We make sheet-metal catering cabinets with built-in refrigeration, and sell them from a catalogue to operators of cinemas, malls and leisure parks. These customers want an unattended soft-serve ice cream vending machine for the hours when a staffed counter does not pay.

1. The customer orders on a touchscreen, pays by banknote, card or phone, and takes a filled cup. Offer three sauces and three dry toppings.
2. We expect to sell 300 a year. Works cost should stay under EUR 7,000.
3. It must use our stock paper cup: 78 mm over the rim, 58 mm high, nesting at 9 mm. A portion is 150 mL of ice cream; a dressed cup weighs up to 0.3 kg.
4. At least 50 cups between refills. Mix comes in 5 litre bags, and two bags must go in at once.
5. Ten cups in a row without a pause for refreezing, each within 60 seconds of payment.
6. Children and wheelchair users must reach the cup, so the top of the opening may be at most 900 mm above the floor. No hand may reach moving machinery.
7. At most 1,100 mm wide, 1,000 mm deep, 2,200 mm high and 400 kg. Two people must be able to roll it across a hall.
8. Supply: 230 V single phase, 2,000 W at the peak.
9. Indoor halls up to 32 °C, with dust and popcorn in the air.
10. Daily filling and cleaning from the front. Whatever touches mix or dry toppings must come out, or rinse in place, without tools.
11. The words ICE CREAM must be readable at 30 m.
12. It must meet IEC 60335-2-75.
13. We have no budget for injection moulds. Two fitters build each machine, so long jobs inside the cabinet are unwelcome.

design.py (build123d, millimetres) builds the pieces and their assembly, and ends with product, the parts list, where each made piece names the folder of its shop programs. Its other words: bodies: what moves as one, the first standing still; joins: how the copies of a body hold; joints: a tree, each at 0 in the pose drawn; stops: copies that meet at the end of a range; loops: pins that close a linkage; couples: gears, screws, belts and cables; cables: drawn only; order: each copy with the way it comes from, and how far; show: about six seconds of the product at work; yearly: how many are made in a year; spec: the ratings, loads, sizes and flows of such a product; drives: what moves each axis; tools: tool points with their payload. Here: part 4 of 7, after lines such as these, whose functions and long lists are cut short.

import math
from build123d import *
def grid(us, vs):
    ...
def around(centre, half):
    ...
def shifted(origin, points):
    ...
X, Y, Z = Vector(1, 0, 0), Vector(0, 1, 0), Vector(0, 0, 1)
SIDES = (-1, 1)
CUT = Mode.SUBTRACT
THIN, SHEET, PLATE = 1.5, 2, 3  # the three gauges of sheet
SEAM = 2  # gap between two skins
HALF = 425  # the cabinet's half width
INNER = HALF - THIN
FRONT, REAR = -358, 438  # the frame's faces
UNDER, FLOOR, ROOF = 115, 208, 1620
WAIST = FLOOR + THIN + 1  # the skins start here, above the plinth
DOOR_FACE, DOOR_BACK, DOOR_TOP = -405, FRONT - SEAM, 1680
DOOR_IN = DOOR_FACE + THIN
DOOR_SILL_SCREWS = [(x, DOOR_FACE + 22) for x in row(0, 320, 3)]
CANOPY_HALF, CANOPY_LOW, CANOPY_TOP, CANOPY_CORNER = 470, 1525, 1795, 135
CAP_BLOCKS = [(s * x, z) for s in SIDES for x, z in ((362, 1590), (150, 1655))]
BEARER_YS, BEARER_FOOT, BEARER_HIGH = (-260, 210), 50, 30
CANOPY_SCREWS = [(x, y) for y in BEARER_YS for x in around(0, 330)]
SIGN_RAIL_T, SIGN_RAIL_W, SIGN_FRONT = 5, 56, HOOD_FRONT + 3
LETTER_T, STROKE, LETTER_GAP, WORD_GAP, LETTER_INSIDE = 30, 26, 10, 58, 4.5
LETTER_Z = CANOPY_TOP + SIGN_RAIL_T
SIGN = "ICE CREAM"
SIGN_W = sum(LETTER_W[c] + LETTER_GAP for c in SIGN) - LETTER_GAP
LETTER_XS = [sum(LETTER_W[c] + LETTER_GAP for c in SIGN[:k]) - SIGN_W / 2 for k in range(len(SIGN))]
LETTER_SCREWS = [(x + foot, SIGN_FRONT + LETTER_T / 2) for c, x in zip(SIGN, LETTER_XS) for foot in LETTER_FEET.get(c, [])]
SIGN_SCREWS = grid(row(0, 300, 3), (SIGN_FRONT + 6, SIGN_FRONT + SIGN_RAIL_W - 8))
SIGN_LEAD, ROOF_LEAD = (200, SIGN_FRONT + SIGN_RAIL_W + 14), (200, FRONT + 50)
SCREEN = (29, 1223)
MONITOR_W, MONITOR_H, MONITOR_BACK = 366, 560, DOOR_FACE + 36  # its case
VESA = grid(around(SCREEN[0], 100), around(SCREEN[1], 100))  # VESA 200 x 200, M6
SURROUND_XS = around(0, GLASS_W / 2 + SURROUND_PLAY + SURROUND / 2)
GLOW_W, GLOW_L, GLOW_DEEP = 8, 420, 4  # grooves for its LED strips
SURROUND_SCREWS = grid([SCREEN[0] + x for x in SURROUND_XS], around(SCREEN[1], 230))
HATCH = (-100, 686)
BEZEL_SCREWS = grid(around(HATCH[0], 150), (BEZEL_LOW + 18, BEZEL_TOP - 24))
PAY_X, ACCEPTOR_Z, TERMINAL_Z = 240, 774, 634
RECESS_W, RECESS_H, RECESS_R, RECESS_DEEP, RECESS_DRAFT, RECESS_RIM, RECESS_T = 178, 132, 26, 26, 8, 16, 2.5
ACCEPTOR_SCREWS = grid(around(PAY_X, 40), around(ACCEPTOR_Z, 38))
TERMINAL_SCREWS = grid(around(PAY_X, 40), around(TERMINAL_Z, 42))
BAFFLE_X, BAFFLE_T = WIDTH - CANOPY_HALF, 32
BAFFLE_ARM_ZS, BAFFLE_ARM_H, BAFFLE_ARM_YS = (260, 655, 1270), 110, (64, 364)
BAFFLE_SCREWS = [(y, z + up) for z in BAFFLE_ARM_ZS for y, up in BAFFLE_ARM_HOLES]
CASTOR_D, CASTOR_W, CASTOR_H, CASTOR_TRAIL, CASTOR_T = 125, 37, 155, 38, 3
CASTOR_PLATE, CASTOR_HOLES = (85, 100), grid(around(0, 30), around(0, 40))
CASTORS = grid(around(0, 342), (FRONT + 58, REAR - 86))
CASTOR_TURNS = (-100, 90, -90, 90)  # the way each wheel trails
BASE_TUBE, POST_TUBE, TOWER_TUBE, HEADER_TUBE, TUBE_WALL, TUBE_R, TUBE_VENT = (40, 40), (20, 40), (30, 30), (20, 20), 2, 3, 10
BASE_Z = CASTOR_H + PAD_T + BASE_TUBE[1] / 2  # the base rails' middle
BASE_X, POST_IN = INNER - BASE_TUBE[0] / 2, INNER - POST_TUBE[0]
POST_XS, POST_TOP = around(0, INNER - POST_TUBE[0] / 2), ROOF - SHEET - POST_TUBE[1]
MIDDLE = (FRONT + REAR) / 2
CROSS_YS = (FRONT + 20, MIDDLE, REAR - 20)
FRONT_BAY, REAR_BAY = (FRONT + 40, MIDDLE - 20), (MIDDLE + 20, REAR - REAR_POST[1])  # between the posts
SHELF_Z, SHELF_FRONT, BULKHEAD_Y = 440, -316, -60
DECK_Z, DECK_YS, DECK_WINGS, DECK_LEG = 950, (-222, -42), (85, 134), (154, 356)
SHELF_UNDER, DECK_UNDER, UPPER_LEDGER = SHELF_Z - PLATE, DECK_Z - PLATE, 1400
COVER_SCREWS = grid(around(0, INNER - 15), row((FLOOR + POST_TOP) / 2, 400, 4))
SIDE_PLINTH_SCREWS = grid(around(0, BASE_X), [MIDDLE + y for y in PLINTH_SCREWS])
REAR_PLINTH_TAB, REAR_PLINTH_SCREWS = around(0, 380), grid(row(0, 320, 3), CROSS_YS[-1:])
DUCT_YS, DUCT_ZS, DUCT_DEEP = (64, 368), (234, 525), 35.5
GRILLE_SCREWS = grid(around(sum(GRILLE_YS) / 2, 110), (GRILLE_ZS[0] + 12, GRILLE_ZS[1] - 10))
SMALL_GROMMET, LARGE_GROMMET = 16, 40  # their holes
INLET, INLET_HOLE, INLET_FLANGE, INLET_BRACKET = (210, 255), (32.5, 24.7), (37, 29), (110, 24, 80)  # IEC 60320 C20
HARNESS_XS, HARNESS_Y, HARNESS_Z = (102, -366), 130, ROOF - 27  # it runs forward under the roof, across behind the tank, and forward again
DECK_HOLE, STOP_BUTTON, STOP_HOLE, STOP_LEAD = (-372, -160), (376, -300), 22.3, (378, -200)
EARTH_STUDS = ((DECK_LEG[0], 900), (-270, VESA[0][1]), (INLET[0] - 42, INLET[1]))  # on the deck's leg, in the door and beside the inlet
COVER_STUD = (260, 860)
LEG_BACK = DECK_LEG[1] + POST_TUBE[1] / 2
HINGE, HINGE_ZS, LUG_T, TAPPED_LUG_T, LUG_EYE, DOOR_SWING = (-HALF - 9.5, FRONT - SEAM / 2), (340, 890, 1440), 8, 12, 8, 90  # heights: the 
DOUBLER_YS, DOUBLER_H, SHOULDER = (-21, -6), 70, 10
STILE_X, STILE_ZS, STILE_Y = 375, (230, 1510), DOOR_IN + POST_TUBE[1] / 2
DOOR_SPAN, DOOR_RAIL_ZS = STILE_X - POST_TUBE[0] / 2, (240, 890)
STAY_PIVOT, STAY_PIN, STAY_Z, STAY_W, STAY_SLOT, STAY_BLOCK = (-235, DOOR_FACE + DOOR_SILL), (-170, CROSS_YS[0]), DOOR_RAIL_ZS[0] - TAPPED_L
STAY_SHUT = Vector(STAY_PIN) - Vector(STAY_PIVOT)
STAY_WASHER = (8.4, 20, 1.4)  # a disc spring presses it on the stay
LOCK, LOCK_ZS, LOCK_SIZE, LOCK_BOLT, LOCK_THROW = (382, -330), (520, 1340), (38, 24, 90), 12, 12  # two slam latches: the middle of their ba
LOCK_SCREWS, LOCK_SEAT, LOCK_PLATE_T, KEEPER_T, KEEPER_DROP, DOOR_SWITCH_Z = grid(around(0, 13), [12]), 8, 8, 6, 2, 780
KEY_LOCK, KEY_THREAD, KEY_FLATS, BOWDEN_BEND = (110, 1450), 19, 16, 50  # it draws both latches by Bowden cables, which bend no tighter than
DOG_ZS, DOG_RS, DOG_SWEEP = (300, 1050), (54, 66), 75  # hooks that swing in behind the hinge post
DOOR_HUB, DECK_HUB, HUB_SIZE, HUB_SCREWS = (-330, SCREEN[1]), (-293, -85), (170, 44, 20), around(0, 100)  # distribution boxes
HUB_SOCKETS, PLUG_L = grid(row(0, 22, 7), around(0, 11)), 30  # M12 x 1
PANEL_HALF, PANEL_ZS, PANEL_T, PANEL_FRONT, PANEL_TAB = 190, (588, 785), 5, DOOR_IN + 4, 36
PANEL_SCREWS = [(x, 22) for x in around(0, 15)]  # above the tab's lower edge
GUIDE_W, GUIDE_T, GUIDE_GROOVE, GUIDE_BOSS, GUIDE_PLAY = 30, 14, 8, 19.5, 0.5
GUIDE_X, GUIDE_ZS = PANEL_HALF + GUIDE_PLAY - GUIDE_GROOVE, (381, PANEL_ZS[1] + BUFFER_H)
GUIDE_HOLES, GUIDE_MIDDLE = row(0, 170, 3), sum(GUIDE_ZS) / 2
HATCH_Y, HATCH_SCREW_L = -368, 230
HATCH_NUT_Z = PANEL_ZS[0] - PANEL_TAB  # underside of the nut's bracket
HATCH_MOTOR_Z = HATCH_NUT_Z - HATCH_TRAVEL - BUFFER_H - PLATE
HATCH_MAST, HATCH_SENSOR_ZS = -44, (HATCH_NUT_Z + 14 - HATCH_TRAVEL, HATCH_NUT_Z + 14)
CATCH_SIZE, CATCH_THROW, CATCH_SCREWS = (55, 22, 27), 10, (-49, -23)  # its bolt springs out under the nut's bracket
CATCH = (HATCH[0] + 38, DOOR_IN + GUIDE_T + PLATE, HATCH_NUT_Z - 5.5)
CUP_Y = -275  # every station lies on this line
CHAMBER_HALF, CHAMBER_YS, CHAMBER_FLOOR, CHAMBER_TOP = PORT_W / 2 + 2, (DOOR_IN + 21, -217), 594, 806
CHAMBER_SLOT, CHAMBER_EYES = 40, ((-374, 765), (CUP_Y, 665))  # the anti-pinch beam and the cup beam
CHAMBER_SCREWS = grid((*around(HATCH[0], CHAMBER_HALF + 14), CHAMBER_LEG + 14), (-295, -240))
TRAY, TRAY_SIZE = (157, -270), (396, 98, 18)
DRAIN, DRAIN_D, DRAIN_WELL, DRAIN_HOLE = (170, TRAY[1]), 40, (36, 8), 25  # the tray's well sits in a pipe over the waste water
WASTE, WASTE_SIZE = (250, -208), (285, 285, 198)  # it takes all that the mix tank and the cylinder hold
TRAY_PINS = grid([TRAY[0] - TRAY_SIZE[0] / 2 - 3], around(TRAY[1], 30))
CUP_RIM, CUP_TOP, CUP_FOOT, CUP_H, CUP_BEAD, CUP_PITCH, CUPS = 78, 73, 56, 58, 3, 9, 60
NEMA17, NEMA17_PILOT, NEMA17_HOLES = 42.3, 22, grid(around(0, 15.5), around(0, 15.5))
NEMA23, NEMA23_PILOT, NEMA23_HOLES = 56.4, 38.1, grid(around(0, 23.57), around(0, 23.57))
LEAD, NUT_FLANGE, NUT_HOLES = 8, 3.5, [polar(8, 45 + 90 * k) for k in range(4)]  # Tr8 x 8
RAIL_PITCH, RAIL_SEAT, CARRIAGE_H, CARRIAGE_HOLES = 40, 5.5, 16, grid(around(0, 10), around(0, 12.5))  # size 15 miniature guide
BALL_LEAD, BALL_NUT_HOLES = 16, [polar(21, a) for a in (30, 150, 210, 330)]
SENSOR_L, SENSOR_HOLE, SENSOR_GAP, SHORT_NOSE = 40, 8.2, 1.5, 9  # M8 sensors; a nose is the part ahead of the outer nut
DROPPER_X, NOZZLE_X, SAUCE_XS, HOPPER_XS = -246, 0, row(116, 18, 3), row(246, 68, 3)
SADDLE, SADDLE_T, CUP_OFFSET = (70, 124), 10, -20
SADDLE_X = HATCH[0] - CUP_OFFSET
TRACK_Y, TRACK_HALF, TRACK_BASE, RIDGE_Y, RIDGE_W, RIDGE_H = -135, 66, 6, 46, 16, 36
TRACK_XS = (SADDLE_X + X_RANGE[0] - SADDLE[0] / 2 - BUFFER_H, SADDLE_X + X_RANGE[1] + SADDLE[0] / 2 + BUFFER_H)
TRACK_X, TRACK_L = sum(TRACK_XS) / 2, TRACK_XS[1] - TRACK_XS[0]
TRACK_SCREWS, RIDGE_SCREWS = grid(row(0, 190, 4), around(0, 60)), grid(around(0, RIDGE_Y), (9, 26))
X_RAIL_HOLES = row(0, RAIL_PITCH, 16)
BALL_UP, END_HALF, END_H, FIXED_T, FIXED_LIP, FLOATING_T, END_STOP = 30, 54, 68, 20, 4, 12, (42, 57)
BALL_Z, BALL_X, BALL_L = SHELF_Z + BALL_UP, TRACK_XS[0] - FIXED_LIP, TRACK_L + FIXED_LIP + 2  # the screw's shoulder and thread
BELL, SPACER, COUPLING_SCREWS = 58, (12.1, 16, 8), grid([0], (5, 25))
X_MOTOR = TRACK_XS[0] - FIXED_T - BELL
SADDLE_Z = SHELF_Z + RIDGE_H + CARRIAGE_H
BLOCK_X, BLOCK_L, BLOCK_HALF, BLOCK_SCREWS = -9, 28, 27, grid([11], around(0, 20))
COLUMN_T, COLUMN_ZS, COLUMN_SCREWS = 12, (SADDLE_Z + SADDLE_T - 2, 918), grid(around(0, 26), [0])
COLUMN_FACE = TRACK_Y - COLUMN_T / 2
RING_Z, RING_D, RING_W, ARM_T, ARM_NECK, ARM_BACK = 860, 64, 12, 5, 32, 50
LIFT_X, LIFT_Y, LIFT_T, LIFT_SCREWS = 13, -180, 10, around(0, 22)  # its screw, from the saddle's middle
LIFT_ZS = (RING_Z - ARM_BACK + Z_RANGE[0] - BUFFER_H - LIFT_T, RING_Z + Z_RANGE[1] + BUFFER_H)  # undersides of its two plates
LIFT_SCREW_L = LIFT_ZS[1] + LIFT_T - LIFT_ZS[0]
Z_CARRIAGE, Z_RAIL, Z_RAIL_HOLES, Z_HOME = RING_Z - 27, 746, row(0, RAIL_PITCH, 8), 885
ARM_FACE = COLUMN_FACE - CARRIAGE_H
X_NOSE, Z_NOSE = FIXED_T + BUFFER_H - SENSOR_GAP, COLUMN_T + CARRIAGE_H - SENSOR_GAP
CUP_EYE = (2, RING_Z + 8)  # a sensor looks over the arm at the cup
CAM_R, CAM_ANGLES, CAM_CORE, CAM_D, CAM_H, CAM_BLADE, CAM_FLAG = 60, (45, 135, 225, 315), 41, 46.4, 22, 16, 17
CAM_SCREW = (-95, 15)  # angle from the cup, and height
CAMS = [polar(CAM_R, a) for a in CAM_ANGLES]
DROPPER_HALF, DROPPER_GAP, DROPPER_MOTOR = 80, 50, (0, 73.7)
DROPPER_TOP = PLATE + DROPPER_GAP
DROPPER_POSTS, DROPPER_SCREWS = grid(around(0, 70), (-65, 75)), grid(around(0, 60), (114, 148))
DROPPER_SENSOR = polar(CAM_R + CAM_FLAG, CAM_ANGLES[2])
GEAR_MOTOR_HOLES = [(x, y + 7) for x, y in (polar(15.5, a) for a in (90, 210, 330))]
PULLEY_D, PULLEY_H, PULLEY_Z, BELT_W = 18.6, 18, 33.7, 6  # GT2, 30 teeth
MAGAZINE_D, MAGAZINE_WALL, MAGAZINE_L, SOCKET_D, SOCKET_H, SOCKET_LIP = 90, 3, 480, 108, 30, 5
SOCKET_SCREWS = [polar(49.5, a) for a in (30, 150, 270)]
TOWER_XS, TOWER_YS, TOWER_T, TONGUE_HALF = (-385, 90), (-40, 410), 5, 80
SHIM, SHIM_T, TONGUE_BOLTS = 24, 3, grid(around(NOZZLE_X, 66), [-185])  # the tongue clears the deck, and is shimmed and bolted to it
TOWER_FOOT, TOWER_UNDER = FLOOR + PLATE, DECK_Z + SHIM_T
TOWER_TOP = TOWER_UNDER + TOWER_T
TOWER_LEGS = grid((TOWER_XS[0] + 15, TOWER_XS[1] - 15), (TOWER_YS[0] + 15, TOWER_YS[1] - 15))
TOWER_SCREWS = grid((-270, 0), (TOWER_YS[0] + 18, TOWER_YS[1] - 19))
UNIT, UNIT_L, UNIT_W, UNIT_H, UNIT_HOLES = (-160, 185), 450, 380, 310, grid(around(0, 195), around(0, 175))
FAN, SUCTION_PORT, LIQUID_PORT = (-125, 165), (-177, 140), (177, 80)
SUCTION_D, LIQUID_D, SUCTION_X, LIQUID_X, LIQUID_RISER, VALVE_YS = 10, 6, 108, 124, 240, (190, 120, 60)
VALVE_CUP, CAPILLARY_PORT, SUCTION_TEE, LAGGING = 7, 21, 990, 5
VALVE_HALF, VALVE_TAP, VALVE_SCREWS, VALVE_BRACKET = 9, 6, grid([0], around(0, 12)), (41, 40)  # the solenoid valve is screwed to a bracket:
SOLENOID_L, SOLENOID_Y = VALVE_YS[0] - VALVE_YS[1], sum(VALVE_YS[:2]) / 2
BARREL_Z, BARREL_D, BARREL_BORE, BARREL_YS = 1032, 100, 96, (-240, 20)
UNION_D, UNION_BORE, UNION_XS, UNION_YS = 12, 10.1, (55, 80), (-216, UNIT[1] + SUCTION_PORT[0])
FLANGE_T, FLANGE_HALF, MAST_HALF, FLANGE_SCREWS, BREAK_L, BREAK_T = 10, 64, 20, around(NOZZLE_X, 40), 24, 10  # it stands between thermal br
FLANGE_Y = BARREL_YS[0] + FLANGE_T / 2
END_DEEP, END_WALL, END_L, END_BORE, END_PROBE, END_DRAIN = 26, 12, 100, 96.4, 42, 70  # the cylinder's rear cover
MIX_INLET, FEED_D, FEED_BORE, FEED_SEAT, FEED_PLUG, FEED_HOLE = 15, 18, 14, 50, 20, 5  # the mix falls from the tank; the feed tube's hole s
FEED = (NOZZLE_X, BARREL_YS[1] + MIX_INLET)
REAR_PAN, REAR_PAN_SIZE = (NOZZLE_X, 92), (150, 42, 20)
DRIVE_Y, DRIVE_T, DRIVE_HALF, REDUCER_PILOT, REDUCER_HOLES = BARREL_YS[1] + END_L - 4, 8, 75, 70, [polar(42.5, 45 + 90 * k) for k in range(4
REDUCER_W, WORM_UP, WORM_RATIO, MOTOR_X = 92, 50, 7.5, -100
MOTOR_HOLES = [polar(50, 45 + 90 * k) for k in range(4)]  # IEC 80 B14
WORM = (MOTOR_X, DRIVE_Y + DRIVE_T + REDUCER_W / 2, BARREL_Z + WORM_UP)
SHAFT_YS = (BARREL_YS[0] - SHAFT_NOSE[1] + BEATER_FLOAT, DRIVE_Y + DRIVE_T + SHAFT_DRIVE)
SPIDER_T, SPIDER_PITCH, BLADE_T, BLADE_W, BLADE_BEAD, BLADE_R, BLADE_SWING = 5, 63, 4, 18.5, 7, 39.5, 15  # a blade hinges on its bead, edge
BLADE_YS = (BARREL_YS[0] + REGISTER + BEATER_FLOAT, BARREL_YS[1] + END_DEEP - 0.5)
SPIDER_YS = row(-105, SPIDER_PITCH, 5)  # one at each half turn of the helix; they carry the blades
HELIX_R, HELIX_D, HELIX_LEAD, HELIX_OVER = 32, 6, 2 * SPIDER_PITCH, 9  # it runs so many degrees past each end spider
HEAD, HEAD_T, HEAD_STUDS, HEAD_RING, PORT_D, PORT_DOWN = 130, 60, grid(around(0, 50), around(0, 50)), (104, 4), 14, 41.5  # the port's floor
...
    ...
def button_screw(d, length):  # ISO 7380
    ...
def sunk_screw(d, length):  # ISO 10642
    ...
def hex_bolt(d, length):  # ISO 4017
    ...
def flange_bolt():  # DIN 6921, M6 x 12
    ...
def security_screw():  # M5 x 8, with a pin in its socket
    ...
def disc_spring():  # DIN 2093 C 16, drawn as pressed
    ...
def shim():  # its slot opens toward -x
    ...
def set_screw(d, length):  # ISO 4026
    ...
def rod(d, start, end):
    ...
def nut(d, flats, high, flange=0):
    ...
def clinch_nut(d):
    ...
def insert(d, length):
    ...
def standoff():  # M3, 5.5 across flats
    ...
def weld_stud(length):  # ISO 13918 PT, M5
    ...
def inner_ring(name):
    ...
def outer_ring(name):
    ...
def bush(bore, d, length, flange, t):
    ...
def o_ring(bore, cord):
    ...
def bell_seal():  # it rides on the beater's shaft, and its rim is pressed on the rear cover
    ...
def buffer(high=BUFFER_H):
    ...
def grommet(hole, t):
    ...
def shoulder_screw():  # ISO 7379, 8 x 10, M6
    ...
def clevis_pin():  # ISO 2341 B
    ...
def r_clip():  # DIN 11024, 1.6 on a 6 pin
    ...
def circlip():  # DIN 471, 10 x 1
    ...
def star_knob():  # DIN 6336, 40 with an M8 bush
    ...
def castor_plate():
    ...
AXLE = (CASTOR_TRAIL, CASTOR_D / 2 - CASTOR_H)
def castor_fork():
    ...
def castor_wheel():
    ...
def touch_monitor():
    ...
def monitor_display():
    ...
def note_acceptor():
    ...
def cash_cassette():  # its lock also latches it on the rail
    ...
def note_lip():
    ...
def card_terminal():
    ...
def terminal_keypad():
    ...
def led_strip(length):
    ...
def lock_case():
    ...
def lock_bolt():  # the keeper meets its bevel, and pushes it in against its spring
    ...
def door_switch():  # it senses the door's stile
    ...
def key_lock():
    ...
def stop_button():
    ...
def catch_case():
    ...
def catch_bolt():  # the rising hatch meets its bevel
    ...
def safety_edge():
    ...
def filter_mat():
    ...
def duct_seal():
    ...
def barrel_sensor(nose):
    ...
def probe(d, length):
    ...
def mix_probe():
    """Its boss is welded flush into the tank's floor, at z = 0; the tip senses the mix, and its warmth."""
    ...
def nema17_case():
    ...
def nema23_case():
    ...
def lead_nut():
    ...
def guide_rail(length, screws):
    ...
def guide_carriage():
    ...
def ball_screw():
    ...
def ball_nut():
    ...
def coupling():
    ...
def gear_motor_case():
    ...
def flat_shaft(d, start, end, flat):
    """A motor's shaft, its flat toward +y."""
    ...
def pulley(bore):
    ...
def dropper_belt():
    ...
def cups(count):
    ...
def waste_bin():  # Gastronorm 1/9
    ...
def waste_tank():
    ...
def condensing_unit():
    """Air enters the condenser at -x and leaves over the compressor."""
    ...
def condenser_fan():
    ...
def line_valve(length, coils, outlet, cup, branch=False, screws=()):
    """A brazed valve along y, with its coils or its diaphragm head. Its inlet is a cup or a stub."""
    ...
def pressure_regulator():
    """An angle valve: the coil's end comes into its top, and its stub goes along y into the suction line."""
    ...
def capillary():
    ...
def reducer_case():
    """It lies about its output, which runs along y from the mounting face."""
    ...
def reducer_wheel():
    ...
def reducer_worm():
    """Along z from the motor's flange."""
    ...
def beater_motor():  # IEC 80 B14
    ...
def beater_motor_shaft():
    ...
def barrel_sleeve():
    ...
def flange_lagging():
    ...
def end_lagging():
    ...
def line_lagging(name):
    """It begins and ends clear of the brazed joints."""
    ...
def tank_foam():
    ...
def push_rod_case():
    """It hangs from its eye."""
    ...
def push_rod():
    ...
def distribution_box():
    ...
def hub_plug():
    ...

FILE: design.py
def box_fan_frame():  # it blows toward -z
    with BuildPart() as frame:
        prism("Z", window((0, 0), BOX_FAN_SIZE, BOX_FAN_SIZE, 3.5), 0, BOX_FAN_T)
        disc(76.4, 0, BOX_FAN_T, CUT)
        disc(35, 0, 3)
        for size in ((78, 4), (4, 78)):  # struts
            prism("Z", window((0, 0), *size), 0, 3)
        disc(3, 3, 16)
        holes("Z", BOX_FAN_HOLES, 4.3, 0, BOX_FAN_T)
    return frame.part


def box_fan_rotor():
    with BuildPart() as rotor:
        with PolarLocations(0, 7):
            with Locations(Location((25, 0, 14), (40, 0, 0))):
                Box(22, 24, 1.2)
        disc(35, 3.1, BOX_FAN_T - 0.5)
        disc(3.1, 3, 16.1, CUT)
    return rotor.part


def cable_ring(width, deep):
    """It stands on z = 0; the cables pass along y."""
    with BuildPart() as part:
        prism("Y", outline([(-width / 2, 0), (width / 2, 0), (width / 2, deep, 6), (-width / 2, deep, 6)]), -6, 6)
        prism("Y", panel(*around(0, width / 2 - 2), 2, deep - 2, 4), -6, 6, CUT)
    return part.part


# ======================================================================== Places that several pieces share

CASTOR_SEATS = [Pos(x, y, CASTOR_H) for x, y in CASTORS]
CASTOR_FORKS = [place * Rot(0, 0, turn) for place, turn in zip(CASTOR_SEATS, CASTOR_TURNS)]
CASTOR_AXLES = [fork * seat((AXLE[0], 0, AXLE[1]), Y) for fork in CASTOR_FORKS]
GUIDE_BOSSES = grid(around(HATCH[0], GUIDE_X + GUIDE_BOSS), [GUIDE_MIDDLE + z for z in GUIDE_HOLES])
HATCH_AXIS, LIFT_AXIS = (HATCH[0], HATCH_Y), (SADDLE_X + LIFT_X, LIFT_Y)
ON_BALL_SCREW = (TRACK_Y, BALL_Z)
RAIL_YS, RAIL_Z = around(TRACK_Y, RIDGE_Y), SHELF_Z + RIDGE_H
CUP_Z = RING_Z + (CUP_TOP - RING_D) / (CUP_TOP - CUP_FOOT) * (CUP_H - CUP_BEAD)  # its cone hangs in the ring
DROPPER = Pos(DROPPER_X, CUP_Y, DECK_Z)
CAM_SEATS = [DROPPER * Pos(*cam, 0) * Rot(0, 0, angle + 180) for cam, angle in zip(CAMS, CAM_ANGLES)]  # x toward the cups
CAM_Z = PLATE + 1
CAM_NOSE = DROPPER_TOP + PLATE - (CAM_Z + CAM_H + 3) - SENSOR_GAP  # down to the head of the flag
CAM_PULLEYS = [place * Pos(0, 0, PULLEY_Z) * Rot(0, 0, 90) for place in CAM_SEATS]
GEAR_MOTOR = DROPPER * Pos(*DROPPER_MOTOR, DROPPER_TOP + PLATE)
MOTOR_PULLEY = DROPPER * Pos(*DROPPER_MOTOR, PULLEY_Z)
DRAW_EYE = seat((NOZZLE_X - PISTON_D / 2, CUP_Y, PUSH_ROD_Z - PUSH_ROD_L), -X)
VALVE_SEAT = Pos(LIQUID_X, SOLENOID_Y, BARREL_Z - VALVE_HALF)
AUGERS = grid(HOPPER_XS, [AUGER_Z])
EARTH_SEATS = [seat((x, y, z), way) for (x, z), y, way in zip(EARTH_STUDS, (LEG_BACK, MONITOR_BACK + PLATE, REAR - THIN), (Y, Y, -Y))]
EARTH_TAGS = [place * Pos(0, 0, 1) for place in EARTH_SEATS] + facing(-Y, REAR, [COVER_STUD])
HARNESS_RINGS = [*facing(-Z, ROOF - SHEET, zip(HARNESS_XS, (220, -20))), *[place * Rot(0, 0, 90) for place in facing(-Z, ROOF - SHEET, grid((-40, -260), [HARNESS_Y]))], upright((-POST_IN, -322, 1500), X)]
DOOR_LOOP = (-280, DOOR_IN + 13, 1470)
LOOP_RINGS = [upright((58, BULKHEAD_Y, 860), -Y), upright((SADDLE_X + 8, COLUMN_FACE + COLUMN_T, 815), Y), upright((DOOR_LOOP[0], DOOR_IN, DOOR_LOOP[2]), Y), Pos(INLET[0], 335, FLOOR)]
HUBS = {"door": (seat((DOOR_HUB[0], MONITOR_BACK + PLATE, DOOR_HUB[1]), Y) * Rot(0, 0, 90), 13), "deck": (Pos(*DECK_HUB, DECK_Z), 12), "rack": (facing(Y, RACK_YS[0] + PLATE, [RACK_HUB])[0], 9)}  # place, sockets in use
PLUGS = {name: [place * Pos(*at, HUB_SIZE[2]) for at in HUB_SOCKETS[:used]] for name, (place, used) in HUBS.items()}
LOCK_SEATS = [Pos(*LOCK, z) for z in (*LOCK_ZS, DOOR_SWITCH_Z)]
CATCH_SEAT = Plane(CATCH, x_dir=-X, z_dir=-Y).location
CATCH_BOSSES = GUIDE_BOSSES[3:5]
INLET_SEAT = seat((INLET[0], REAR, INLET[1]), Y)
ACCEPTOR_SEAT = Pos(PAY_X, DOOR_IN + RECESS_DEEP, ACCEPTOR_Z)
IN_BOX = Pos(*BOX, DECK_Z)
BOX_FAN_SEAT = IN_BOX * seat((*BOX_FAN, BOX_H - PLATE), -Z)
BOX_ORIGIN = (BOX[0], DECK_Z)
BOX_WALL = BOX[1] + SHEET


def on_barrel(y, way=Y):
    return seat((NOZZLE_X, y, BARREL_Z), way)


def on_ball_screw(x, way):
    return upright((x, *ON_BALL_SCREW), way)


def on_column(z):
    return Plane((HATCH[0], COLUMN_FACE, z), x_dir=Z, z_dir=-Y).location


def in_box(x, z):
    return seat((BOX[0] + x, BOX_WALL, DECK_Z + z), Y)


def on_hub(name):
    """The seats of its two screws."""
    return [HUBS[name][0] * Pos(x, 0, PLATE) for x in HUB_SCREWS]


def letters(name):
    return [Pos(x, SIGN_FRONT, LETTER_Z) for c, x in zip(SIGN, LETTER_XS) if c == name]


if __name__ == "__main__":
    assembly = Compound(children=[
        *copies(make_castor_pad(), CASTOR_SEATS),  # Castor pad
        *copies(make_side_rail(), facing(Y, FRONT, grid(around(0, BASE_X), [BASE_Z]))),  # Side rail
        *copies(make_cross_rail(), facing(-X, BASE_X - BASE_TUBE[0] / 2, grid(CROSS_YS, [BASE_Z]))),  # Cross rail
        Pos(0, 0, FLOOR) * make_floor(),  # Floor-1
        *copies(make_post(), facing(Z, FLOOR, grid(POST_XS, CROSS_YS[:2]))),  # Post
        *copies(make_rear_post(), [Pos(side * INNER, REAR, (FLOOR + POST_TOP) / 2) * Rot(0, 90 - 90 * side, 0) for side in SIDES]),  # Rear post
        Pos(*DECK_LEG, FLOOR) * make_deck_leg(),  # Deck leg-1
        Pos(0, BULKHEAD_Y, 0) * make_bulkhead(),  # Bulkhead-1
        *copies(make_front_ledger(), facing(Y, FRONT_BAY[0], grid(POST_XS, [z - POST_TUBE[1] / 2 for z in (SHELF_UNDER, DECK_UNDER, UPPER_LEDGER)]))),  # Front ledger
        *copies(make_rear_ledger(), facing(Y, REAR_BAY[0], grid(POST_XS, [z - POST_TUBE[1] / 2 for z in (DECK_UNDER, UPPER_LEDGER)]))),  # Rear ledger
        Pos(0, 0, SHELF_Z) * make_shelf(),  # Shelf-1
        *copies(clinch_nut(4), facing(-Z, SHELF_UNDER, shifted((TRACK_X, TRACK_Y), TRACK_SCREWS) + CHAMBER_SCREWS)),  # Shelf nut
        Pos(0, 0, DECK_Z) * make_deck(),  # Deck-1
        *copies(make_top_rail(), facing(Y, FRONT, grid(POST_XS, [POST_TOP + POST_TUBE[1] / 2]))),  # Top rail
        *copies(make_top_cross_rail(), facing(X, -POST_IN, grid((FRONT + 10, REAR - 10), [POST_TOP + POST_TUBE[1] / 2]))),  # Top cross rail
        Pos(0, 0, ROOF) * make_roof(),  # Roof-1
        *copies(make_front_side_skin(), [Pos(x, 0, 0) for x in (-HALF, INNER)]),  # Front side skin
        Pos(-HALF, 0, 0) * make_left_rear_skin(),  # Left rear skin-1
        *copies(clinch_nut(5), facing(X, -INNER, GRILLE_SCREWS)),  # Grille nut
        Pos(-HALF, 0, 0) * make_grille(),  # Grille-1
        Pos(-HALF, 0, 0) * filter_mat(),  # Filter mat-1
        *copies(security_screw(), facing(-X, -HALF - THIN, GRILLE_SCREWS)),  # Grille screw
        seat((-HALF, *KEY_LOCK), -X) * key_lock(),  # Key lock-1
        seat((-INNER, *KEY_LOCK), X) * nut(KEY_THREAD, 22, 3),  # Key lock nut-1
        Pos(INNER, 0, 0) * make_right_rear_skin(),  # Right rear skin-1
        *copies(make_duct_half(), [Pos(DUCT_DEEP / 2 - INNER, sum(DUCT_YS) / 2, 0) * Rot(0, 0, turn) for turn in (0, 180)]),  # Duct half
        *copies(make_side_plinth(), [Pos(side * HALF, MIDDLE, 0) * Rot(0, 0, 90 - 90 * side) for side in SIDES]),  # Side plinth
        *copies(button_screw(5, 8), facing(Z, FLOOR + THIN, SIDE_PLINTH_SCREWS)),  # Side plinth screw
        *copies(clinch_nut(5), facing(-Z, FLOOR - PLATE, SIDE_PLINTH_SCREWS + REAR_PLINTH_SCREWS)),  # Plinth nut
        Pos(0, REAR + THIN, 0) * Rot(0, 0, 90) * make_rear_plinth(),  # Rear plinth-1
        Pos(INLET[0], REAR, 0) * make_inlet_bracket(),  # Inlet bracket-1
        *copies(button_screw(5, 8), facing(Z, FLOOR + THIN, REAR_PLINTH_SCREWS)),  # Rear plinth screw
        Pos() * make_rear_cover(),  # Rear cover-1
        *copies(security_screw(), facing(Y, REAR + THIN, COVER_SCREWS)),  # Cover screw
        *copies(clinch_nut(5), facing(-Y, REAR - PLATE, COVER_SCREWS)),  # Cover nut
        *copies(castor_plate(), CASTOR_SEATS),  # Castor plate
        *copies(castor_fork(), CASTOR_FORKS),  # Castor fork
        *copies(castor_wheel(), CASTOR_AXLES),  # Castor wheel
        *copies(hex_bolt(8, 12), facing(-Z, CASTOR_H - CASTOR_T, [hole for castor in CASTORS for hole in shifted(castor, CASTOR_HOLES)])),  # Castor bolt, thread lock

        Pos(BAFFLE_X, 0, 0) * make_baffle_upper_face(),  # Baffle upper face-1
        Pos(BAFFLE_X, 0, 0) * make_baffle_waist(),  # Baffle waist-1
        Pos(BAFFLE_X, 0, 0) * make_baffle_lower_face(),  # Baffle lower face-1
        Pos(BAFFLE_X, 0, 0) * make_baffle_rim(),  # Baffle rim-1
        Pos(BAFFLE_X, 0, 0) * make_baffle_lower_rim(),  # Baffle lower rim-1
        *copies(make_baffle_arm(), [Pos(HALF, 0, z) for z in BAFFLE_ARM_ZS]),  # Baffle arm
        *copies(clinch_nut(6), facing(X, HALF + PLATE, BAFFLE_SCREWS)),  # Baffle nut
        *copies(button_screw(6, 10), facing(-X, INNER, BAFFLE_SCREWS)),  # Baffle screw

        Pos() * make_front_hood(),  # Front hood-1
        Pos() * make_rear_hood(),  # Rear hood-1
        Pos() * make_canopy_end(),  # Canopy end-1
        Pos() * make_notch_wall(),  # Notch wall-1
        Pos() * make_notch_slope(),  # Notch slope-1
        *copies(make_canopy_bearer(), [Pos(0, y, ROOF) for y in BEARER_YS]),  # Canopy bearer
        *copies(clinch_nut(6), facing(Z, ROOF + PLATE, CANOPY_SCREWS)),  # Canopy nut
        *copies(button_screw(6, 10), facing(-Z, ROOF - SHEET, CANOPY_SCREWS)),  # Canopy screw
        Pos(0, 0, CANOPY_TOP) * make_sign_rail(),  # Sign rail-1
        *copies(button_screw(3, 6), facing(-Z, CANOPY_TOP - THIN, SIGN_SCREWS)),  # Sign screw
        letters("I")[0] * make_letter_i(),  # Letter I-1
        *copies(make_letter_c(), letters("C")),  # Letter C
        *copies(make_letter_e(), letters("E")),  # Letter E
        letters("R")[0] * make_letter_r(),  # Letter R-1
        letters("A")[0] * make_letter_a(),  # Letter A-1
        letters("M")[0] * make_letter_m(),  # Letter M-1
        *copies(sunk_screw(4, 16), facing(-Z, CANOPY_TOP, LETTER_SCREWS)),  # Letter screw
        Pos(0, SIGN_FRONT + LETTER_T + 6, LETTER_Z) * led_strip(SIGN_W - 60),  # Sign light-1
        Pos(*SIGN_LEAD, CANOPY_TOP) * grommet(SMALL_GROMMET, THIN),  # Sign grommet-1
        Pos(*ROOF_LEAD, ROOF) * grommet(SMALL_GROMMET, SHEET),  # Roof grommet-1

        Pos() * make_door_skin(),  # Door skin-1
        *copies(make_door_stile(), facing(Z, STILE_ZS[0], grid(around(0, STILE_X), [STILE_Y]))),  # Door stile
        *copies(make_door_rail(), facing(X, -DOOR_SPAN, grid([DOOR_IN + 10], DOOR_RAIL_ZS))),  # Door rail
        seat((HATCH[0] - GUIDE_X - GUIDE_W, DOOR_IN + 10, GUIDE_ZS[1] + 10), X) * make_hatch_header(),  # Hatch header-1
        *copies(make_screen_strap(), [Pos(0, MONITOR_BACK, z) for x, z in VESA[:2]]),  # Screen strap
        Pos() * make_door_plinth(),  # Door plinth-1
        *copies(button_screw(5, 8), facing(-Z, WAIST - SHEET, DOOR_SILL_SCREWS)),  # Door plinth screw, thread lock
        *copies(clinch_nut(5), facing(Z, WAIST + THIN, DOOR_SILL_SCREWS)),  # Sill nut
        *copies(make_frame_lug(), [Pos(*HINGE, z) for z in HINGE_ZS]),  # Frame lug
        *copies(make_hinge_doubler(), [Pos(-HALF, HINGE[1], z + 1) for z in HINGE_ZS]),  # Hinge doubler
        *copies(make_door_lug(), [Pos(*HINGE, z + 1) for z in HINGE_ZS]),  # Door lug
        *copies(bush(8, 10, LUG_T + 1, 15, 1), [seat((*HINGE, z + 1), -Z) for z in HINGE_ZS]),  # Hinge bush
        *copies(shoulder_screw(), [Pos(*HINGE, z) for z in HINGE_ZS]),  # Hinge screw, thread lock
        Pos(*STAY_PIVOT, STAY_Z + SHOULDER + TAPPED_LUG_T) * make_stay_lug(),  # Stay lug-1
        Pos(*STAY_PIN, FLOOR) * make_stay_block(),  # Stay block-1
        Plane((*STAY_PIVOT, STAY_Z + 1), x_dir=STAY_SHUT, z_dir=Z).location * make_door_stay(),  # Door stay-1
        seat((*STAY_PIVOT, STAY_Z + 1), -Z) * bush(8, 10, LUG_T + 1, 15, 1),  # Stay bush-1
        *copies(shoulder_screw(), [seat((*STAY_PIVOT, STAY_Z + SHOULDER), -Z), Pos(*STAY_PIN, STAY_Z + 1)]),  # Stay screw, thread lock
        Pos(*STAY_PIN, STAY_Z + 1 + LUG_T) * ring(*STAY_WASHER),  # Stay friction washer-1
        Pos(*STAY_PIN, STAY_Z + 1 + LUG_T + STAY_WASHER[2]) * disc_spring(),  # Stay disc spring-1
        *copies(buffer(SEAM), facing(Y, FRONT, grid(POST_XS, HINGE_ZS[::2]))),  # Door buffer
        *copies(make_dog_hook(), [Pos(*HINGE, z) for z in DOG_ZS]),  # Dog hook
        *copies(make_lock_keeper(), [place * Pos(0, -LOCK_SIZE[1] / 2, -KEEPER_DROP) for place in LOCK_SEATS[:2]]),  # Lock keeper
        *copies(make_lock_plate(), LOCK_SEATS),  # Lock plate
        *copies(lock_case(), LOCK_SEATS[:2]),  # Lock case
        *copies(lock_bolt(), LOCK_SEATS[:2]),  # Lock bolt
        LOCK_SEATS[2] * door_switch(),  # Door safety switch-1
        *copies(socket_screw(5, 16), [place * screw for place in LOCK_SEATS for screw in facing(-Y, -LOCK_SEAT, LOCK_SCREWS)]),  # Lock screw, thread lock
        Pos(*STOP_BUTTON, DECK_Z) * stop_button(),  # Stop button-1
        seat((*STOP_BUTTON, DECK_UNDER), -Z) * ring(22, 29, 6),  # Stop button nut-1
        Pos() * make_canopy_cap(),  # Canopy cap-1
        *copies(make_cap_block(), facing(-Y, DOOR_FACE, CAP_BLOCKS)),  # Cap block
        *copies(button_screw(5, 16), facing(Y, DOOR_IN, CAP_BLOCKS)),  # Cap screw
        Pos(SCREEN[0], 0, SCREEN[1]) * touch_monitor(),  # Touch monitor-1
        Pos(SCREEN[0], 0, SCREEN[1]) * monitor_display(),  # Monitor display-1
        *copies(button_screw(6, 10), facing(Y, MONITOR_BACK + PLATE, VESA)),  # Monitor screw, thread lock
        Pos(SCREEN[0], DOOR_FACE, SCREEN[1]) * make_screen_surround(),  # Screen surround-1
        *copies(led_strip(GLOW_L - 20), [seat((SCREEN[0] + x, DOOR_FACE, SCREEN[1]), -Y) * Rot(0, 0, 90) for x in SURROUND_XS]),  # Screen light
        *copies(button_screw(4, 10), facing(Y, DOOR_IN, SURROUND_SCREWS)),  # Surround screw
        Pos(HATCH[0], DOOR_FACE, HATCH[1]) * make_hatch_bezel(),  # Hatch bezel-1
        *copies(button_screw(4, 10), facing(Y, DOOR_IN, BEZEL_SCREWS)),  # Bezel screw
        Pos(PAY_X, DOOR_IN, ACCEPTOR_Z) * make_payment_recess(),  # Payment recess-1
        ACCEPTOR_SEAT * note_acceptor(),  # Note acceptor-1
        ACCEPTOR_SEAT * note_lip(),  # Note lip-1
        ACCEPTOR_SEAT * cash_cassette(),  # Cash cassette-1
        *copies(button_screw(4, 8), facing(Y, DOOR_IN + RECESS_DEEP + RECESS_T, ACCEPTOR_SCREWS)),  # Acceptor screw
        Pos(PAY_X, DOOR_FACE, TERMINAL_Z) * card_terminal(),  # Card terminal-1
        Pos(PAY_X, DOOR_FACE, TERMINAL_Z) * terminal_keypad(),  # Terminal keypad-1
        *copies(button_screw(4, 8), facing(Y, DOOR_IN, TERMINAL_SCREWS)),  # Terminal screw
        *copies(make_weld_boss(), facing(Y, DOOR_IN, GUIDE_BOSSES)),  # Weld boss
        HUBS["door"][0] * distribution_box(),  # Door distribution box-1
        *copies(button_screw(3, 6), on_hub("door")),  # Door box screw
        *copies(hub_plug(), PLUGS["door"]),  # Door plug

        Pos(HATCH[0], PANEL_FRONT, HATCH_NUT_Z) * make_hatch_panel(),  # Hatch panel-1
        *copies(make_hatch_guide(), [Pos(HATCH[0] + side * GUIDE_X, DOOR_IN, GUIDE_MIDDLE) * Rot(0, 90 - 90 * side, 0) for side in SIDES]),  # Hatch guide
        *copies(button_screw(5, 12), facing(Y, DOOR_IN + GUIDE_T, [boss for boss in GUIDE_BOSSES if boss not in CATCH_BOSSES])),  # Guide screw
        Pos(0, CATCH[1], 0) * make_catch_plate(),  # Catch plate-1
        *copies(button_screw(5, 16), facing(Y, CATCH[1], CATCH_BOSSES)),  # Catch plate screw
        CATCH_SEAT * catch_case(),  # Catch case-1
        CATCH_SEAT * catch_bolt(),  # Catch bolt-1
        *copies(socket_screw(3, 30), [CATCH_SEAT * place for place in facing(-Z, -CATCH_SIZE[2], grid(CATCH_SCREWS, [0]))]),  # Catch screw, thread lock
        Pos(HATCH[0], DOOR_IN, 0) * safety_edge(),  # Safety edge-1
        Pos(*HATCH_AXIS, HATCH_MOTOR_Z) * make_hatch_motor_bracket(),  # Hatch motor bracket-1
        Pos(*HATCH_AXIS, HATCH_NUT_Z) * make_hatch_nut_bracket(),  # Hatch nut bracket-1
        *copies(nut(4, 7, 5), facing(Y, PANEL_FRONT + PANEL_T + PLATE, shifted((HATCH[0], HATCH_NUT_Z), PANEL_SCREWS))),  # Panel nut
        *copies(button_screw(4, 16), facing(-Y, PANEL_FRONT, shifted((HATCH[0], HATCH_NUT_Z), PANEL_SCREWS))),  # Panel screw
        Pos(*HATCH_AXIS, HATCH_MOTOR_Z) * nema17_case(),  # Hatch motor-1
        Pos(*HATCH_AXIS, HATCH_MOTOR_Z) * rod(8, -7.9, HATCH_SCREW_L),  # Hatch lead screw-1
        Pos(*HATCH_AXIS, HATCH_NUT_Z + PLATE) * lead_nut(),  # Hatch lead nut-1
        *copies(socket_screw(3, 6), facing(Z, HATCH_MOTOR_Z + PLATE, shifted(HATCH_AXIS, NEMA17_HOLES))),  # Hatch motor screw, thread lock
        *copies(socket_screw(3, 8), facing(Z, HATCH_NUT_Z + PLATE + NUT_FLANGE, shifted(HATCH_AXIS, NUT_HOLES))),  # Hatch nut screw, thread lock
        *copies(buffer(), facing(Z, GUIDE_ZS[1], grid(around(HATCH[0], 120), [DOOR_IN + 10]))),  # Hatch upper buffer
        *copies(buffer(), facing(-Z, HATCH_MOTOR_Z + PLATE, grid(around(HATCH[0], 24), [HATCH_Y]))),  # Hatch lower buffer
        seat((HATCH[0] + HATCH_MAST, HATCH_Y, HATCH_SENSOR_ZS[0]), -X) * barrel_sensor(SHORT_NOSE),  # Hatch end sensor-1
        seat((HATCH[0] + HATCH_MAST, HATCH_Y, HATCH_SENSOR_ZS[1]), -X) * barrel_sensor(SHORT_NOSE),  # Hatch safety switch-1
        *copies(nut(8, 13, 4), facing(X, HATCH[0] + HATCH_MAST + PLATE, grid([HATCH_Y], HATCH_SENSOR_ZS))),  # Hatch sensor nut

        Pos(HATCH[0], 0, 0) * make_chamber_shell(),  # Chamber shell-1
        Pos(HATCH[0], 0, CHAMBER_FLOOR) * make_chamber_floor(),  # Chamber floor-1
        Pos() * make_chamber_roof(),  # Chamber roof-1
        *copies(button_screw(4, 8), facing(Z, SHELF_Z + THIN, CHAMBER_SCREWS)),  # Chamber screw
        *copies(barrel_sensor(SHORT_NOSE), [place for side in SIDES for place in facing(X * side, HATCH[0] + side * CHAMBER_HALF, CHAMBER_EYES)]),  # Light barrier
        *copies(nut(8, 13, 4), [place for side in SIDES for place in facing(X * -side, HATCH[0] + side * (CHAMBER_HALF - THIN), CHAMBER_EYES)]),  # Light barrier nut
        Pos(*TRAY, CHAMBER_TOP) * make_drip_tray(),  # Drip tray-1
        *copies(weld_stud(12), facing(Z, CHAMBER_TOP, TRAY_PINS)),  # Tray pin
        seat((*DRAIN, CHAMBER_TOP - THIN), -Z) * make_drain_pipe(),  # Drain pipe-1
        Pos(*WASTE, FLOOR) * waste_tank(),  # Waste tank-1
        Pos(HATCH[0], CUP_Y - 1, SHELF_Z) * waste_bin(),  # Waste bin-1

        Pos(TRACK_X, TRACK_Y, SHELF_Z) * make_track(),  # Track-1
        *copies(socket_screw(4, 12), facing(Z, SHELF_Z + TRACK_BASE, shifted((TRACK_X, TRACK_Y), TRACK_SCREWS))),  # Track screw
        *copies(guide_rail(TRACK_L - 2, X_RAIL_HOLES), [Pos(TRACK_X, y, RAIL_Z) for y in RAIL_YS]),  # X rail
        *copies(guide_carriage(), [Pos(SADDLE_X, y, RAIL_Z) for y in RAIL_YS]),  # X carriage
        *copies(socket_screw(3, 12), facing(Z, RAIL_Z + RAIL_SEAT, grid([TRACK_X + x for x in X_RAIL_HOLES], RAIL_YS))),  # X rail screw
        on_ball_screw(TRACK_XS[0], -X) * make_fixed_plate(),  # Fixed plate-1
        *copies(socket_screw(5, 30), facing(-X, TRACK_XS[0] - FIXED_T, shifted((TRACK_Y, SHELF_Z), RIDGE_SCREWS))),  # Fixed plate screw
        on_ball_screw(TRACK_XS[1], X) * make_floating_plate(),  # Floating plate-1
        *copies(socket_screw(5, 20), facing(X, TRACK_XS[1] + FLOATING_T, shifted((TRACK_Y, SHELF_Z), RIDGE_SCREWS))),  # Floating plate screw
        on_ball_screw(BALL_X, X) * ball_screw(),  # Ball screw-1

        on_ball_screw(SADDLE_X + BLOCK_X, -X) * ball_nut(),  # Ball nut-1
        *copies(inner_ring("6001"), [on_ball_screw(BALL_X - x, -X) for x in (0, 8)]),  # Fixed bearing inner ring
        *copies(outer_ring("6001"), [on_ball_screw(BALL_X - x, -X) for x in (0, 8)]),  # Fixed bearing outer ring
        on_ball_screw(BALL_X + BALL_L, X) * inner_ring("6000"),  # Floating bearing inner ring-1
        on_ball_screw(BALL_X + BALL_L, X) * outer_ring("6000"),  # Floating bearing outer ring-1
        on_ball_screw(BALL_X + BALL_L + 8.05, X) * circlip(),  # Bearing circlip-1
        on_ball_screw(BALL_X - 16, -X) * make_bearing_spacer(),  # Bearing spacer-1
        on_ball_screw(BALL_X - 24, -X) * nut(12, 18, 6),  # Lock nut, thread lock-1
        on_ball_screw(TRACK_XS[0] - FIXED_T, -X) * make_motor_bell(),  # Motor bell-1
        *copies(socket_screw(4, 25), facing(X, TRACK_XS[0] - 5, shifted(ON_BALL_SCREW, NEMA23_HOLES))),  # Bell screw
        on_ball_screw(X_MOTOR + 7, X) * coupling(),  # Coupling-1
        *copies(set_screw(4, 8), [on_ball_screw(X_MOTOR + 7, X) * seat((0, r, z), Y) for r, (x, z) in zip((11.5, 12.5), COUPLING_SCREWS)]),  # Coupling screw, thread lock
        on_ball_screw(X_MOTOR, X) * nema23_case(),  # X motor-1
        on_ball_screw(X_MOTOR, X) * flat_shaft(8, -7.9, 21, (0.5, 6, 21)),  # X motor shaft-1
        *copies(socket_screw(4, 16), facing(-X, X_MOTOR - 5, shifted(ON_BALL_SCREW, NEMA23_HOLES))),  # X motor screw, thread lock
        *copies(buffer(), [seat((x, TRACK_Y - END_STOP[0], SHELF_Z + END_STOP[1]), X * side) for x, side in zip(TRACK_XS, SIDES)]),  # X buffer
        seat((TRACK_XS[0] - FIXED_T, TRACK_Y + END_STOP[0], SHELF_Z + END_STOP[1]), -X) * barrel_sensor(X_NOSE),  # X home sensor-1
        on_ball_screw(SADDLE_X + BLOCK_X, -X) * make_nut_block(),  # Nut block-1
        *copies(socket_screw(4, 20), facing(-X, SADDLE_X + BLOCK_X - 10, shifted(ON_BALL_SCREW, BALL_NUT_HOLES))),  # Ball nut screw, thread lock
        Pos(SADDLE_X, TRACK_Y, SADDLE_Z) * make_saddle(),  # Saddle-1
        *copies(socket_screw(3, 14), facing(Z, SADDLE_Z + SADDLE_T, [hole for y in RAIL_YS for hole in shifted((SADDLE_X, y), CARRIAGE_HOLES)])),  # Saddle screw, thread lock
        *copies(socket_screw(5, 20), facing(Z, SADDLE_Z + SADDLE_T, shifted((SADDLE_X, TRACK_Y), BLOCK_SCREWS))),  # Block screw, thread lock

        Pos(SADDLE_X, TRACK_Y, COLUMN_ZS[0]) * make_column(),  # Column-1
        *copies(socket_screw(5, 20), facing(-Z, SADDLE_Z, shifted((SADDLE_X, TRACK_Y), COLUMN_SCREWS))),  # Column screw, thread lock
        on_column(Z_RAIL) * guide_rail(300, Z_RAIL_HOLES),  # Z rail-1
        on_column(Z_CARRIAGE) * guide_carriage(),  # Z carriage-1
        *copies(socket_screw(3, 12), facing(-Y, COLUMN_FACE - RAIL_SEAT, grid([HATCH[0]], [Z_RAIL + z for z in Z_RAIL_HOLES]))),  # Z rail screw
        *copies(make_lift_plate(), [Pos(*LIFT_AXIS, z) for z in LIFT_ZS]),  # Lift plate
        *copies(socket_screw(4, 20), facing(Y, COLUMN_FACE + COLUMN_T, [(SADDLE_X + x, z + LIFT_T / 2) for z in LIFT_ZS for x in LIFT_SCREWS])),  # Lift plate screw
        Pos(*LIFT_AXIS, LIFT_ZS[0]) * nema17_case(),  # Z motor-1
        Pos(*LIFT_AXIS, LIFT_ZS[0]) * rod(7.95, -7.9, LIFT_SCREW_L),  # Z lead screw-1
        seat((*LIFT_AXIS, RING_Z - ARM_T), -Z) * lead_nut(),  # Z lead nut-1
        *copies(socket_screw(3, 14), facing(Z, LIFT_ZS[0] + LIFT_T, shifted(LIFT_AXIS, NEMA17_HOLES))),  # Z motor screw, thread lock
        *copies(socket_screw(3, 8), facing(-Z, RING_Z - ARM_T - NUT_FLANGE, shifted(LIFT_AXIS, NUT_HOLES))),  # Z nut screw, thread lock
        Pos(*LIFT_AXIS, LIFT_ZS[1] + 1.5) * inner_ring("608"),  # Steady bearing inner ring-1
        Pos(*LIFT_AXIS, LIFT_ZS[1] + 1.5) * outer_ring("608"),  # Steady bearing outer ring-1
        *copies(buffer(), [seat((HATCH[0], ARM_FACE - ARM_T / 2, LIFT_ZS[0] + LIFT_T), -Z), Pos(HATCH[0], LIFT_Y, LIFT_ZS[1])]),  # Z buffer
        seat((LIFT_AXIS[0], COLUMN_FACE + COLUMN_T, Z_HOME), Y) * barrel_sensor(Z_NOSE),  # Z home sensor-1
        seat((SADDLE_X + CUP_EYE[0], COLUMN_FACE + COLUMN_T, CUP_EYE[1]), Y) * barrel_sensor(Z_NOSE),  # Cup sensor-1
        Pos(HATCH[0], CUP_Y, RING_Z) * make_cup_arm(),  # Cup arm-1
        *copies(socket_screw(3, 8), facing(-Y, ARM_FACE - ARM_T, [(HATCH[0] + x, Z_CARRIAGE + z) for z, x in CARRIAGE_HOLES])),  # Arm screw, thread lock
        Pos(HATCH[0], CUP_Y, CUP_Z) * cups(1),  # Cup-1

        DROPPER * make_dropper_base(),  # Dropper base-1
        DROPPER * Pos(0, 0, DROPPER_TOP) * make_dropper_top(),  # Dropper top-1
        *copies(standoff(), [DROPPER * Pos(x, y, PLATE) for x, y in DROPPER_POSTS]),  # Dropper post
        *copies(button_screw(3, 8), [DROPPER * place for place in facing(-Z, 0, DROPPER_POSTS) + facing(Z, DROPPER_TOP + PLATE, DROPPER_POSTS)]),  # Dropper post screw, thread lock
        *copies(button_screw(5, 10), [DROPPER * Pos(x, y, PLATE) for x, y in DROPPER_SCREWS]),  # Dropper screw
        *copies(bush(8, 10, PLATE + 1, 15, 1), [cam * place for place in (Pos(0, 0, PLATE), seat((0, 0, DROPPER_TOP), -Z)) for cam in CAM_SEATS]),  # Cam bush
        *copies(rod(8, 0, 55), CAM_SEATS),  # Cam spindle
        *copies(make_scroll_cam(), [cam * Pos(0, 0, CAM_Z) for cam in CAM_SEATS]),  # Scroll cam
        *copies(set_screw(4, 16), [cam * Rot(0, 0, CAM_SCREW[0]) * seat((20, 0, CAM_Z + CAM_SCREW[1]), X) for cam in CAM_SEATS]),  # Cam set screw, thread lock
        *copies(insert(4, 8), [cam * Rot(0, 0, CAM_SCREW[0]) * seat((20, 0, CAM_Z + CAM_SCREW[1]), X) for cam in CAM_SEATS]),  # Cam insert
        CAM_SEATS[2] * Pos(-CAM_FLAG, 0, CAM_Z + CAM_H) * insert(3, 5),  # Flag insert-1
        CAM_SEATS[2] * Pos(-CAM_FLAG, 0, CAM_Z + CAM_H) * socket_screw(3, 6),  # Cam flag, thread lock-1
        *copies(pulley(8), CAM_PULLEYS),  # Cam pulley
        *copies(set_screw(4, 4), [place * seat((0, 8, 12), Y) for place in CAM_PULLEYS]),  # Pulley set screw, thread lock
        MOTOR_PULLEY * pulley(6),  # Motor pulley-1
        MOTOR_PULLEY * seat((0, 7.5, 12), Y) * set_screw(4, 5),  # Motor pulley set screw, thread lock-1
        DROPPER * Pos(0, 0, PULLEY_Z + 1.5) * dropper_belt(),  # Dropper belt-1
        GEAR_MOTOR * gear_motor_case(),  # Dropper motor-1
        GEAR_MOTOR * flat_shaft(6, -21, 3.9, (0.5, -21, -7)),  # Dropper motor shaft-1
        *copies(socket_screw(3, 6), [GEAR_MOTOR * place for place in facing(-Z, -PLATE, GEAR_MOTOR_HOLES)]),  # Dropper motor screw, thread lock
        DROPPER * Pos(*DROPPER_SENSOR, DROPPER_TOP + PLATE) * barrel_sensor(CAM_NOSE),  # Dropper sensor-1
        DROPPER * seat((*DROPPER_SENSOR, DROPPER_TOP), -Z) * nut(8, 13, 4),  # Dropper sensor nut-1
        DROPPER * Pos(0, 0, DROPPER_TOP + PLATE) * make_magazine_socket(),  # Magazine socket-1
        *copies(socket_screw(3, 12), [DROPPER * place for place in facing(-Z, DROPPER_TOP, SOCKET_SCREWS)]),  # Socket screw
        DROPPER * Pos(0, 0, DROPPER_TOP + PLATE + SOCKET_LIP) * make_magazine(),  # Magazine-1
        DROPPER * Pos(0, 0, CAM_Z + CAM_BLADE) * cups(CUPS),  # Cup stack-1

        Pos(0, 0, FLOOR) * make_tower_base(),  # Tower base-1
        *copies(make_tower_leg(), facing(Z, TOWER_FOOT, TOWER_LEGS)),  # Tower leg
        *copies(make_tower_beam(), facing(X, TOWER_XS[0], [(y, TOWER_UNDER - TOWER_TUBE[1] / 2) for x, y in TOWER_LEGS[:2]])),  # Tower beam
        *copies(make_tower_tie(), facing(Y, TOWER_YS[0] + TOWER_TUBE[0], [(x, TOWER_UNDER - TOWER_TUBE[1] / 2) for x, y in TOWER_LEGS[::2]])),  # Tower tie
        Pos(0, 0, TOWER_UNDER) * make_tower_top(),  # Tower top-1
        *copies(shim(), [Pos(*bolt, DECK_Z) * Rot(0, 0, turn) for bolt, turn in zip(TONGUE_BOLTS, (180, 0))]),  # Tongue shim
        *copies(flange_bolt(), facing(-Z, DECK_UNDER, TONGUE_BOLTS)),  # Tongue bolt, thread lock
        Pos(NOZZLE_X, DRIVE_Y, BARREL_Z) * make_drive_plate(),  # Drive plate-1
        Pos(*TANK_LEG, TOWER_TOP) * make_tank_leg(),  # Tank leg-1
        VALVE_SEAT * make_valve_bracket(),  # Valve bracket-1
        *copies(button_screw(6, 12), facing(Z, TOWER_FOOT, TOWER_SCREWS)),  # Tower screw, thread lock
        *copies(clinch_nut(6), facing(-Z, FLOOR - PLATE, TOWER_SCREWS)),  # Floor nut
        Pos(*UNIT, TOWER_FOOT) * condensing_unit(),  # Condensing unit-1
        seat((UNIT[0] + FAN[0], UNIT[1], TOWER_FOOT + FAN[1]), X) * condenser_fan(),  # Condenser fan-1
        Pos() * duct_seal(),  # Duct seal-1
        *copies(rod(8, 0, 16), facing(Z, FLOOR, shifted(UNIT, UNIT_HOLES))),  # Unit stud
        *copies(nut(8, 13, 8, 17.9), facing(Z, TOWER_FOOT + 2, shifted(UNIT, UNIT_HOLES))),  # Unit nut
        Pos() * make_suction_line(),  # Suction line-1
        Pos() * make_liquid_line(),  # Liquid line-1
        Pos() * make_injection_line(),  # Injection line-1
        Pos() * line_lagging("suction"),  # Suction lagging-1
        Pos() * line_lagging("injection"),  # Injection lagging-1
        Pos() * capillary(),  # Capillary-1
        Pos(*COIL_OUT[:2], SUCTION_TEE) * pressure_regulator(),  # Pressure regulator-1
        Pos(LIQUID_X, VALVE_YS[1], BARREL_Z) * line_valve(SOLENOID_L, 2, LIQUID_D, True, branch=True, screws=VALVE_SCREWS),  # Solenoid valve-1
        *copies(socket_screw(4, 8), [VALVE_SEAT * place for place in facing(-Z, -PLATE, VALVE_SCREWS)]),  # Valve screw, thread lock
        Pos(LIQUID_X, VALVE_YS[2], BARREL_Z) * line_valve(VALVE_YS[1] - VALVE_YS[2], 1, SUCTION_D, False),  # Expansion valve-1

        on_barrel(BARREL_YS[0]) * make_barrel(),  # Barrel-1
        Pos(NOZZLE_X, BARREL_YS[0], BARREL_Z) * make_barrel_flange(),  # Barrel flange-1
        on_barrel(UNION_YS[0] + 14) * make_barrel_strip(),  # Barrel strip-1
        on_barrel(BARREL_YS[0] + FLANGE_T) * make_jacket(),  # Jacket-1
        *copies(make_union(), facing(X, UNION_XS[0], grid(UNION_YS, [BARREL_Z]))),  # Union
        on_barrel(BARREL_YS[1]) * make_barrel_end(),  # Barrel end-1
        *copies(make_mast_cheek(), [Pos(x, CUP_Y, PUSH_ROD_Z) for x in around(NOZZLE_X, (PISTON_D - PLATE) / 2)]),  # Mast cheek
        *copies(barrel_sleeve(), [on_barrel(BARREL_YS[0] + FLANGE_T) * Rot(0, 0, turn) for turn in (0, 180)]),  # Barrel insulation
        Pos(NOZZLE_X, 0, 0) * flange_lagging(),  # Flange lagging-1
        on_barrel(BARREL_YS[1]) * end_lagging(),  # End lagging-1
        *copies(make_thermal_break(), [Pos(x, FLANGE_Y, z) for z in (TOWER_TOP, TANK_Z - BREAK_T) for x in FLANGE_SCREWS]),  # Thermal break
        *copies(sunk_screw(6, 25), facing(-Z, TOWER_UNDER, grid(FLANGE_SCREWS, [FLANGE_Y]))),  # Flange screw, thread lock
        Pos(*REAR_PAN, TOWER_TOP) * make_rear_drip_pan(),  # Rear drip pan-1
        on_barrel(SPIDER_YS[-1] + SPIDER_T) * bell_seal(),  # Beater seal-1
        on_barrel(BARREL_YS[1] + END_L) * bush(20, 23, 16.5, 30, 1.5),  # Beater bush-1
        Pos(*FEED, BARREL_Z + FEED_SEAT) * make_feed_pipe(),  # Feed pipe-1
        Pos(*FEED, TANK_FLOOR + THIN) * make_feed_tube(),  # Feed tube-1
        on_barrel(BARREL_YS[1] + END_DEEP + END_WALL) * Pos(END_PROBE, 0) * probe(6, END_WALL),  # Barrel thermistor-1
        Pos(NOZZLE_X, DRIVE_Y + DRIVE_T, BARREL_Z) * reducer_case(),  # Reducer case-1
        Pos(NOZZLE_X, DRIVE_Y + DRIVE_T, BARREL_Z) * reducer_wheel(),  # Reducer wheel-1
        upright(WORM, X) * reducer_worm(),  # Reducer worm-1
        *copies(socket_screw(8, 20), facing(-Y, DRIVE_Y, shifted((NOZZLE_X, BARREL_Z), REDUCER_HOLES))),  # Reducer screw, thread lock
        upright(WORM, X) * beater_motor(),  # Beater motor-1
        upright(WORM, X) * beater_motor_shaft(),  # Beater motor shaft-1
        *copies(hex_bolt(6, 20), facing(X, MOTOR_X + 10, shifted(WORM[1:], MOTOR_HOLES))),  # Beater motor bolt, thread lock
        on_barrel(SHAFT_YS[0]) * make_beater_shaft(),  # Beater shaft-1
        *copies(make_spider(), [on_barrel(y) for y in SPIDER_YS]),  # Spider
        on_barrel(SPIDER_YS[0] + SPIDER_T / 2 - HELIX_LEAD * HELIX_OVER / 360) * Rot(0, 0, 90 - HELIX_OVER) * make_beater_helix(),  # Beater helix-1
        *copies(make_scraper_blade(), [on_barrel(BLADE_YS[0]) * place for place in BLADE_SEATS]),  # Scraper blade
        Pos(NOZZLE_X, BARREL_YS[0], BARREL_Z) * make_head(),  # Head-1
        on_barrel(BARREL_YS[0] - 0.4 * HEAD_RING[1]) * o_ring(*HEAD_RING),  # Head O-ring-1
        *copies(rod(8, -80, 0), facing(Y, BARREL_YS[0] + FLANGE_T, shifted((NOZZLE_X, BARREL_Z), HEAD_STUDS))),  # Head stud, thread lock
        *copies(star_knob(), facing(-Y, BARREL_YS[0] - HEAD_T, shifted((NOZZLE_X, BARREL_Z), HEAD_STUDS))),  # Star knob
        Pos(NOZZLE_X, CUP_Y, HEAD_LOW) * make_nozzle(),  # Nozzle-1
        Pos(NOZZLE_X, CUP_Y, PISTON_Z) * make_piston(),  # Piston-1
        *copies(o_ring(19.5, 2.5), [Pos(NOZZLE_X, CUP_Y, PISTON_Z + z) for z in PISTON_RINGS]),  # Piston O-ring
        Pos(NOZZLE_X, CUP_Y, PUSH_ROD_Z) * push_rod_case(),  # Push rod case-1
        Pos(NOZZLE_X, CUP_Y, PUSH_ROD_Z) * push_rod(),  # Push rod-1
        seat((NOZZLE_X - PISTON_D / 2, CUP_Y, PUSH_ROD_Z), -X) * socket_screw(6, 35),  # Push rod bolt-1
        seat((NOZZLE_X + PISTON_D / 2, CUP_Y, PUSH_ROD_Z), X) * nut(6, 10, 7),  # Push rod nut-1
        DRAW_EYE * clevis_pin(),  # Draw pin-1
        DRAW_EYE * Pos(0, 0, -DRAW_PIN[1]) * r_clip(),  # Draw clip-1

        Pos(0, 0, TANK_Z) * make_tank_base(),  # Tank base-1
        *copies(make_tank_case(), [Pos(*TANK, 0) * Rot(0, 0, turn) for turn in (0, 180)]),  # Tank case
        *copies(make_tank_liner(), [Pos(*TANK, 0) * Rot(0, 0, turn) for turn in (0, 180)]),  # Tank liner
        Pos(0, 0, TANK_FLOOR) * make_tank_bottom(),  # Tank bottom-1
        Pos(*TANK, TANK_TOP) * make_tank_collar(),  # Tank collar-1
        Pos() * make_tank_coil(),  # Tank coil-1
        Pos() * tank_foam(),  # Tank foam-1
        seat((*TANK, LID_TOP), -Z) * make_tank_lid(),  # Tank lid-1
        Pos(*TANK, LID_TOP) * make_lid_handle(),  # Lid handle-1
        Pos(*MIX_PROBE, TANK_FLOOR + THIN) * mix_probe(),  # Mix probe-1
        *copies(socket_screw(5, 12), facing(Z, TANK_Z + PLATE, TANK_SCREWS)),  # Tank screw
        *copies(socket_screw(6, 25), facing(Z, TANK_Z + PLATE, grid(FLANGE_SCREWS, [FLANGE_Y]))),  # Tank front screw, thread lock

        Pos() * make_rack(),  # Rack-1
        *copies(button_screw(5, 10), facing(Z, DECK_Z + PLATE, RACK_SCREWS)),  # Rack screw
        *copies(make_hopper_trough(), [Pos(x, sum(HOPPER_YS) / 2, AUGER_Z) for x in HOPPER_XS]),  # Hopper trough
        *copies(make_hopper_end(), [Pos(x, y, AUGER_Z) * Rot(0, 0, turn) for x in HOPPER_XS for y, turn in zip(HOPPER_YS, (0, 180))]),  # Hopper end
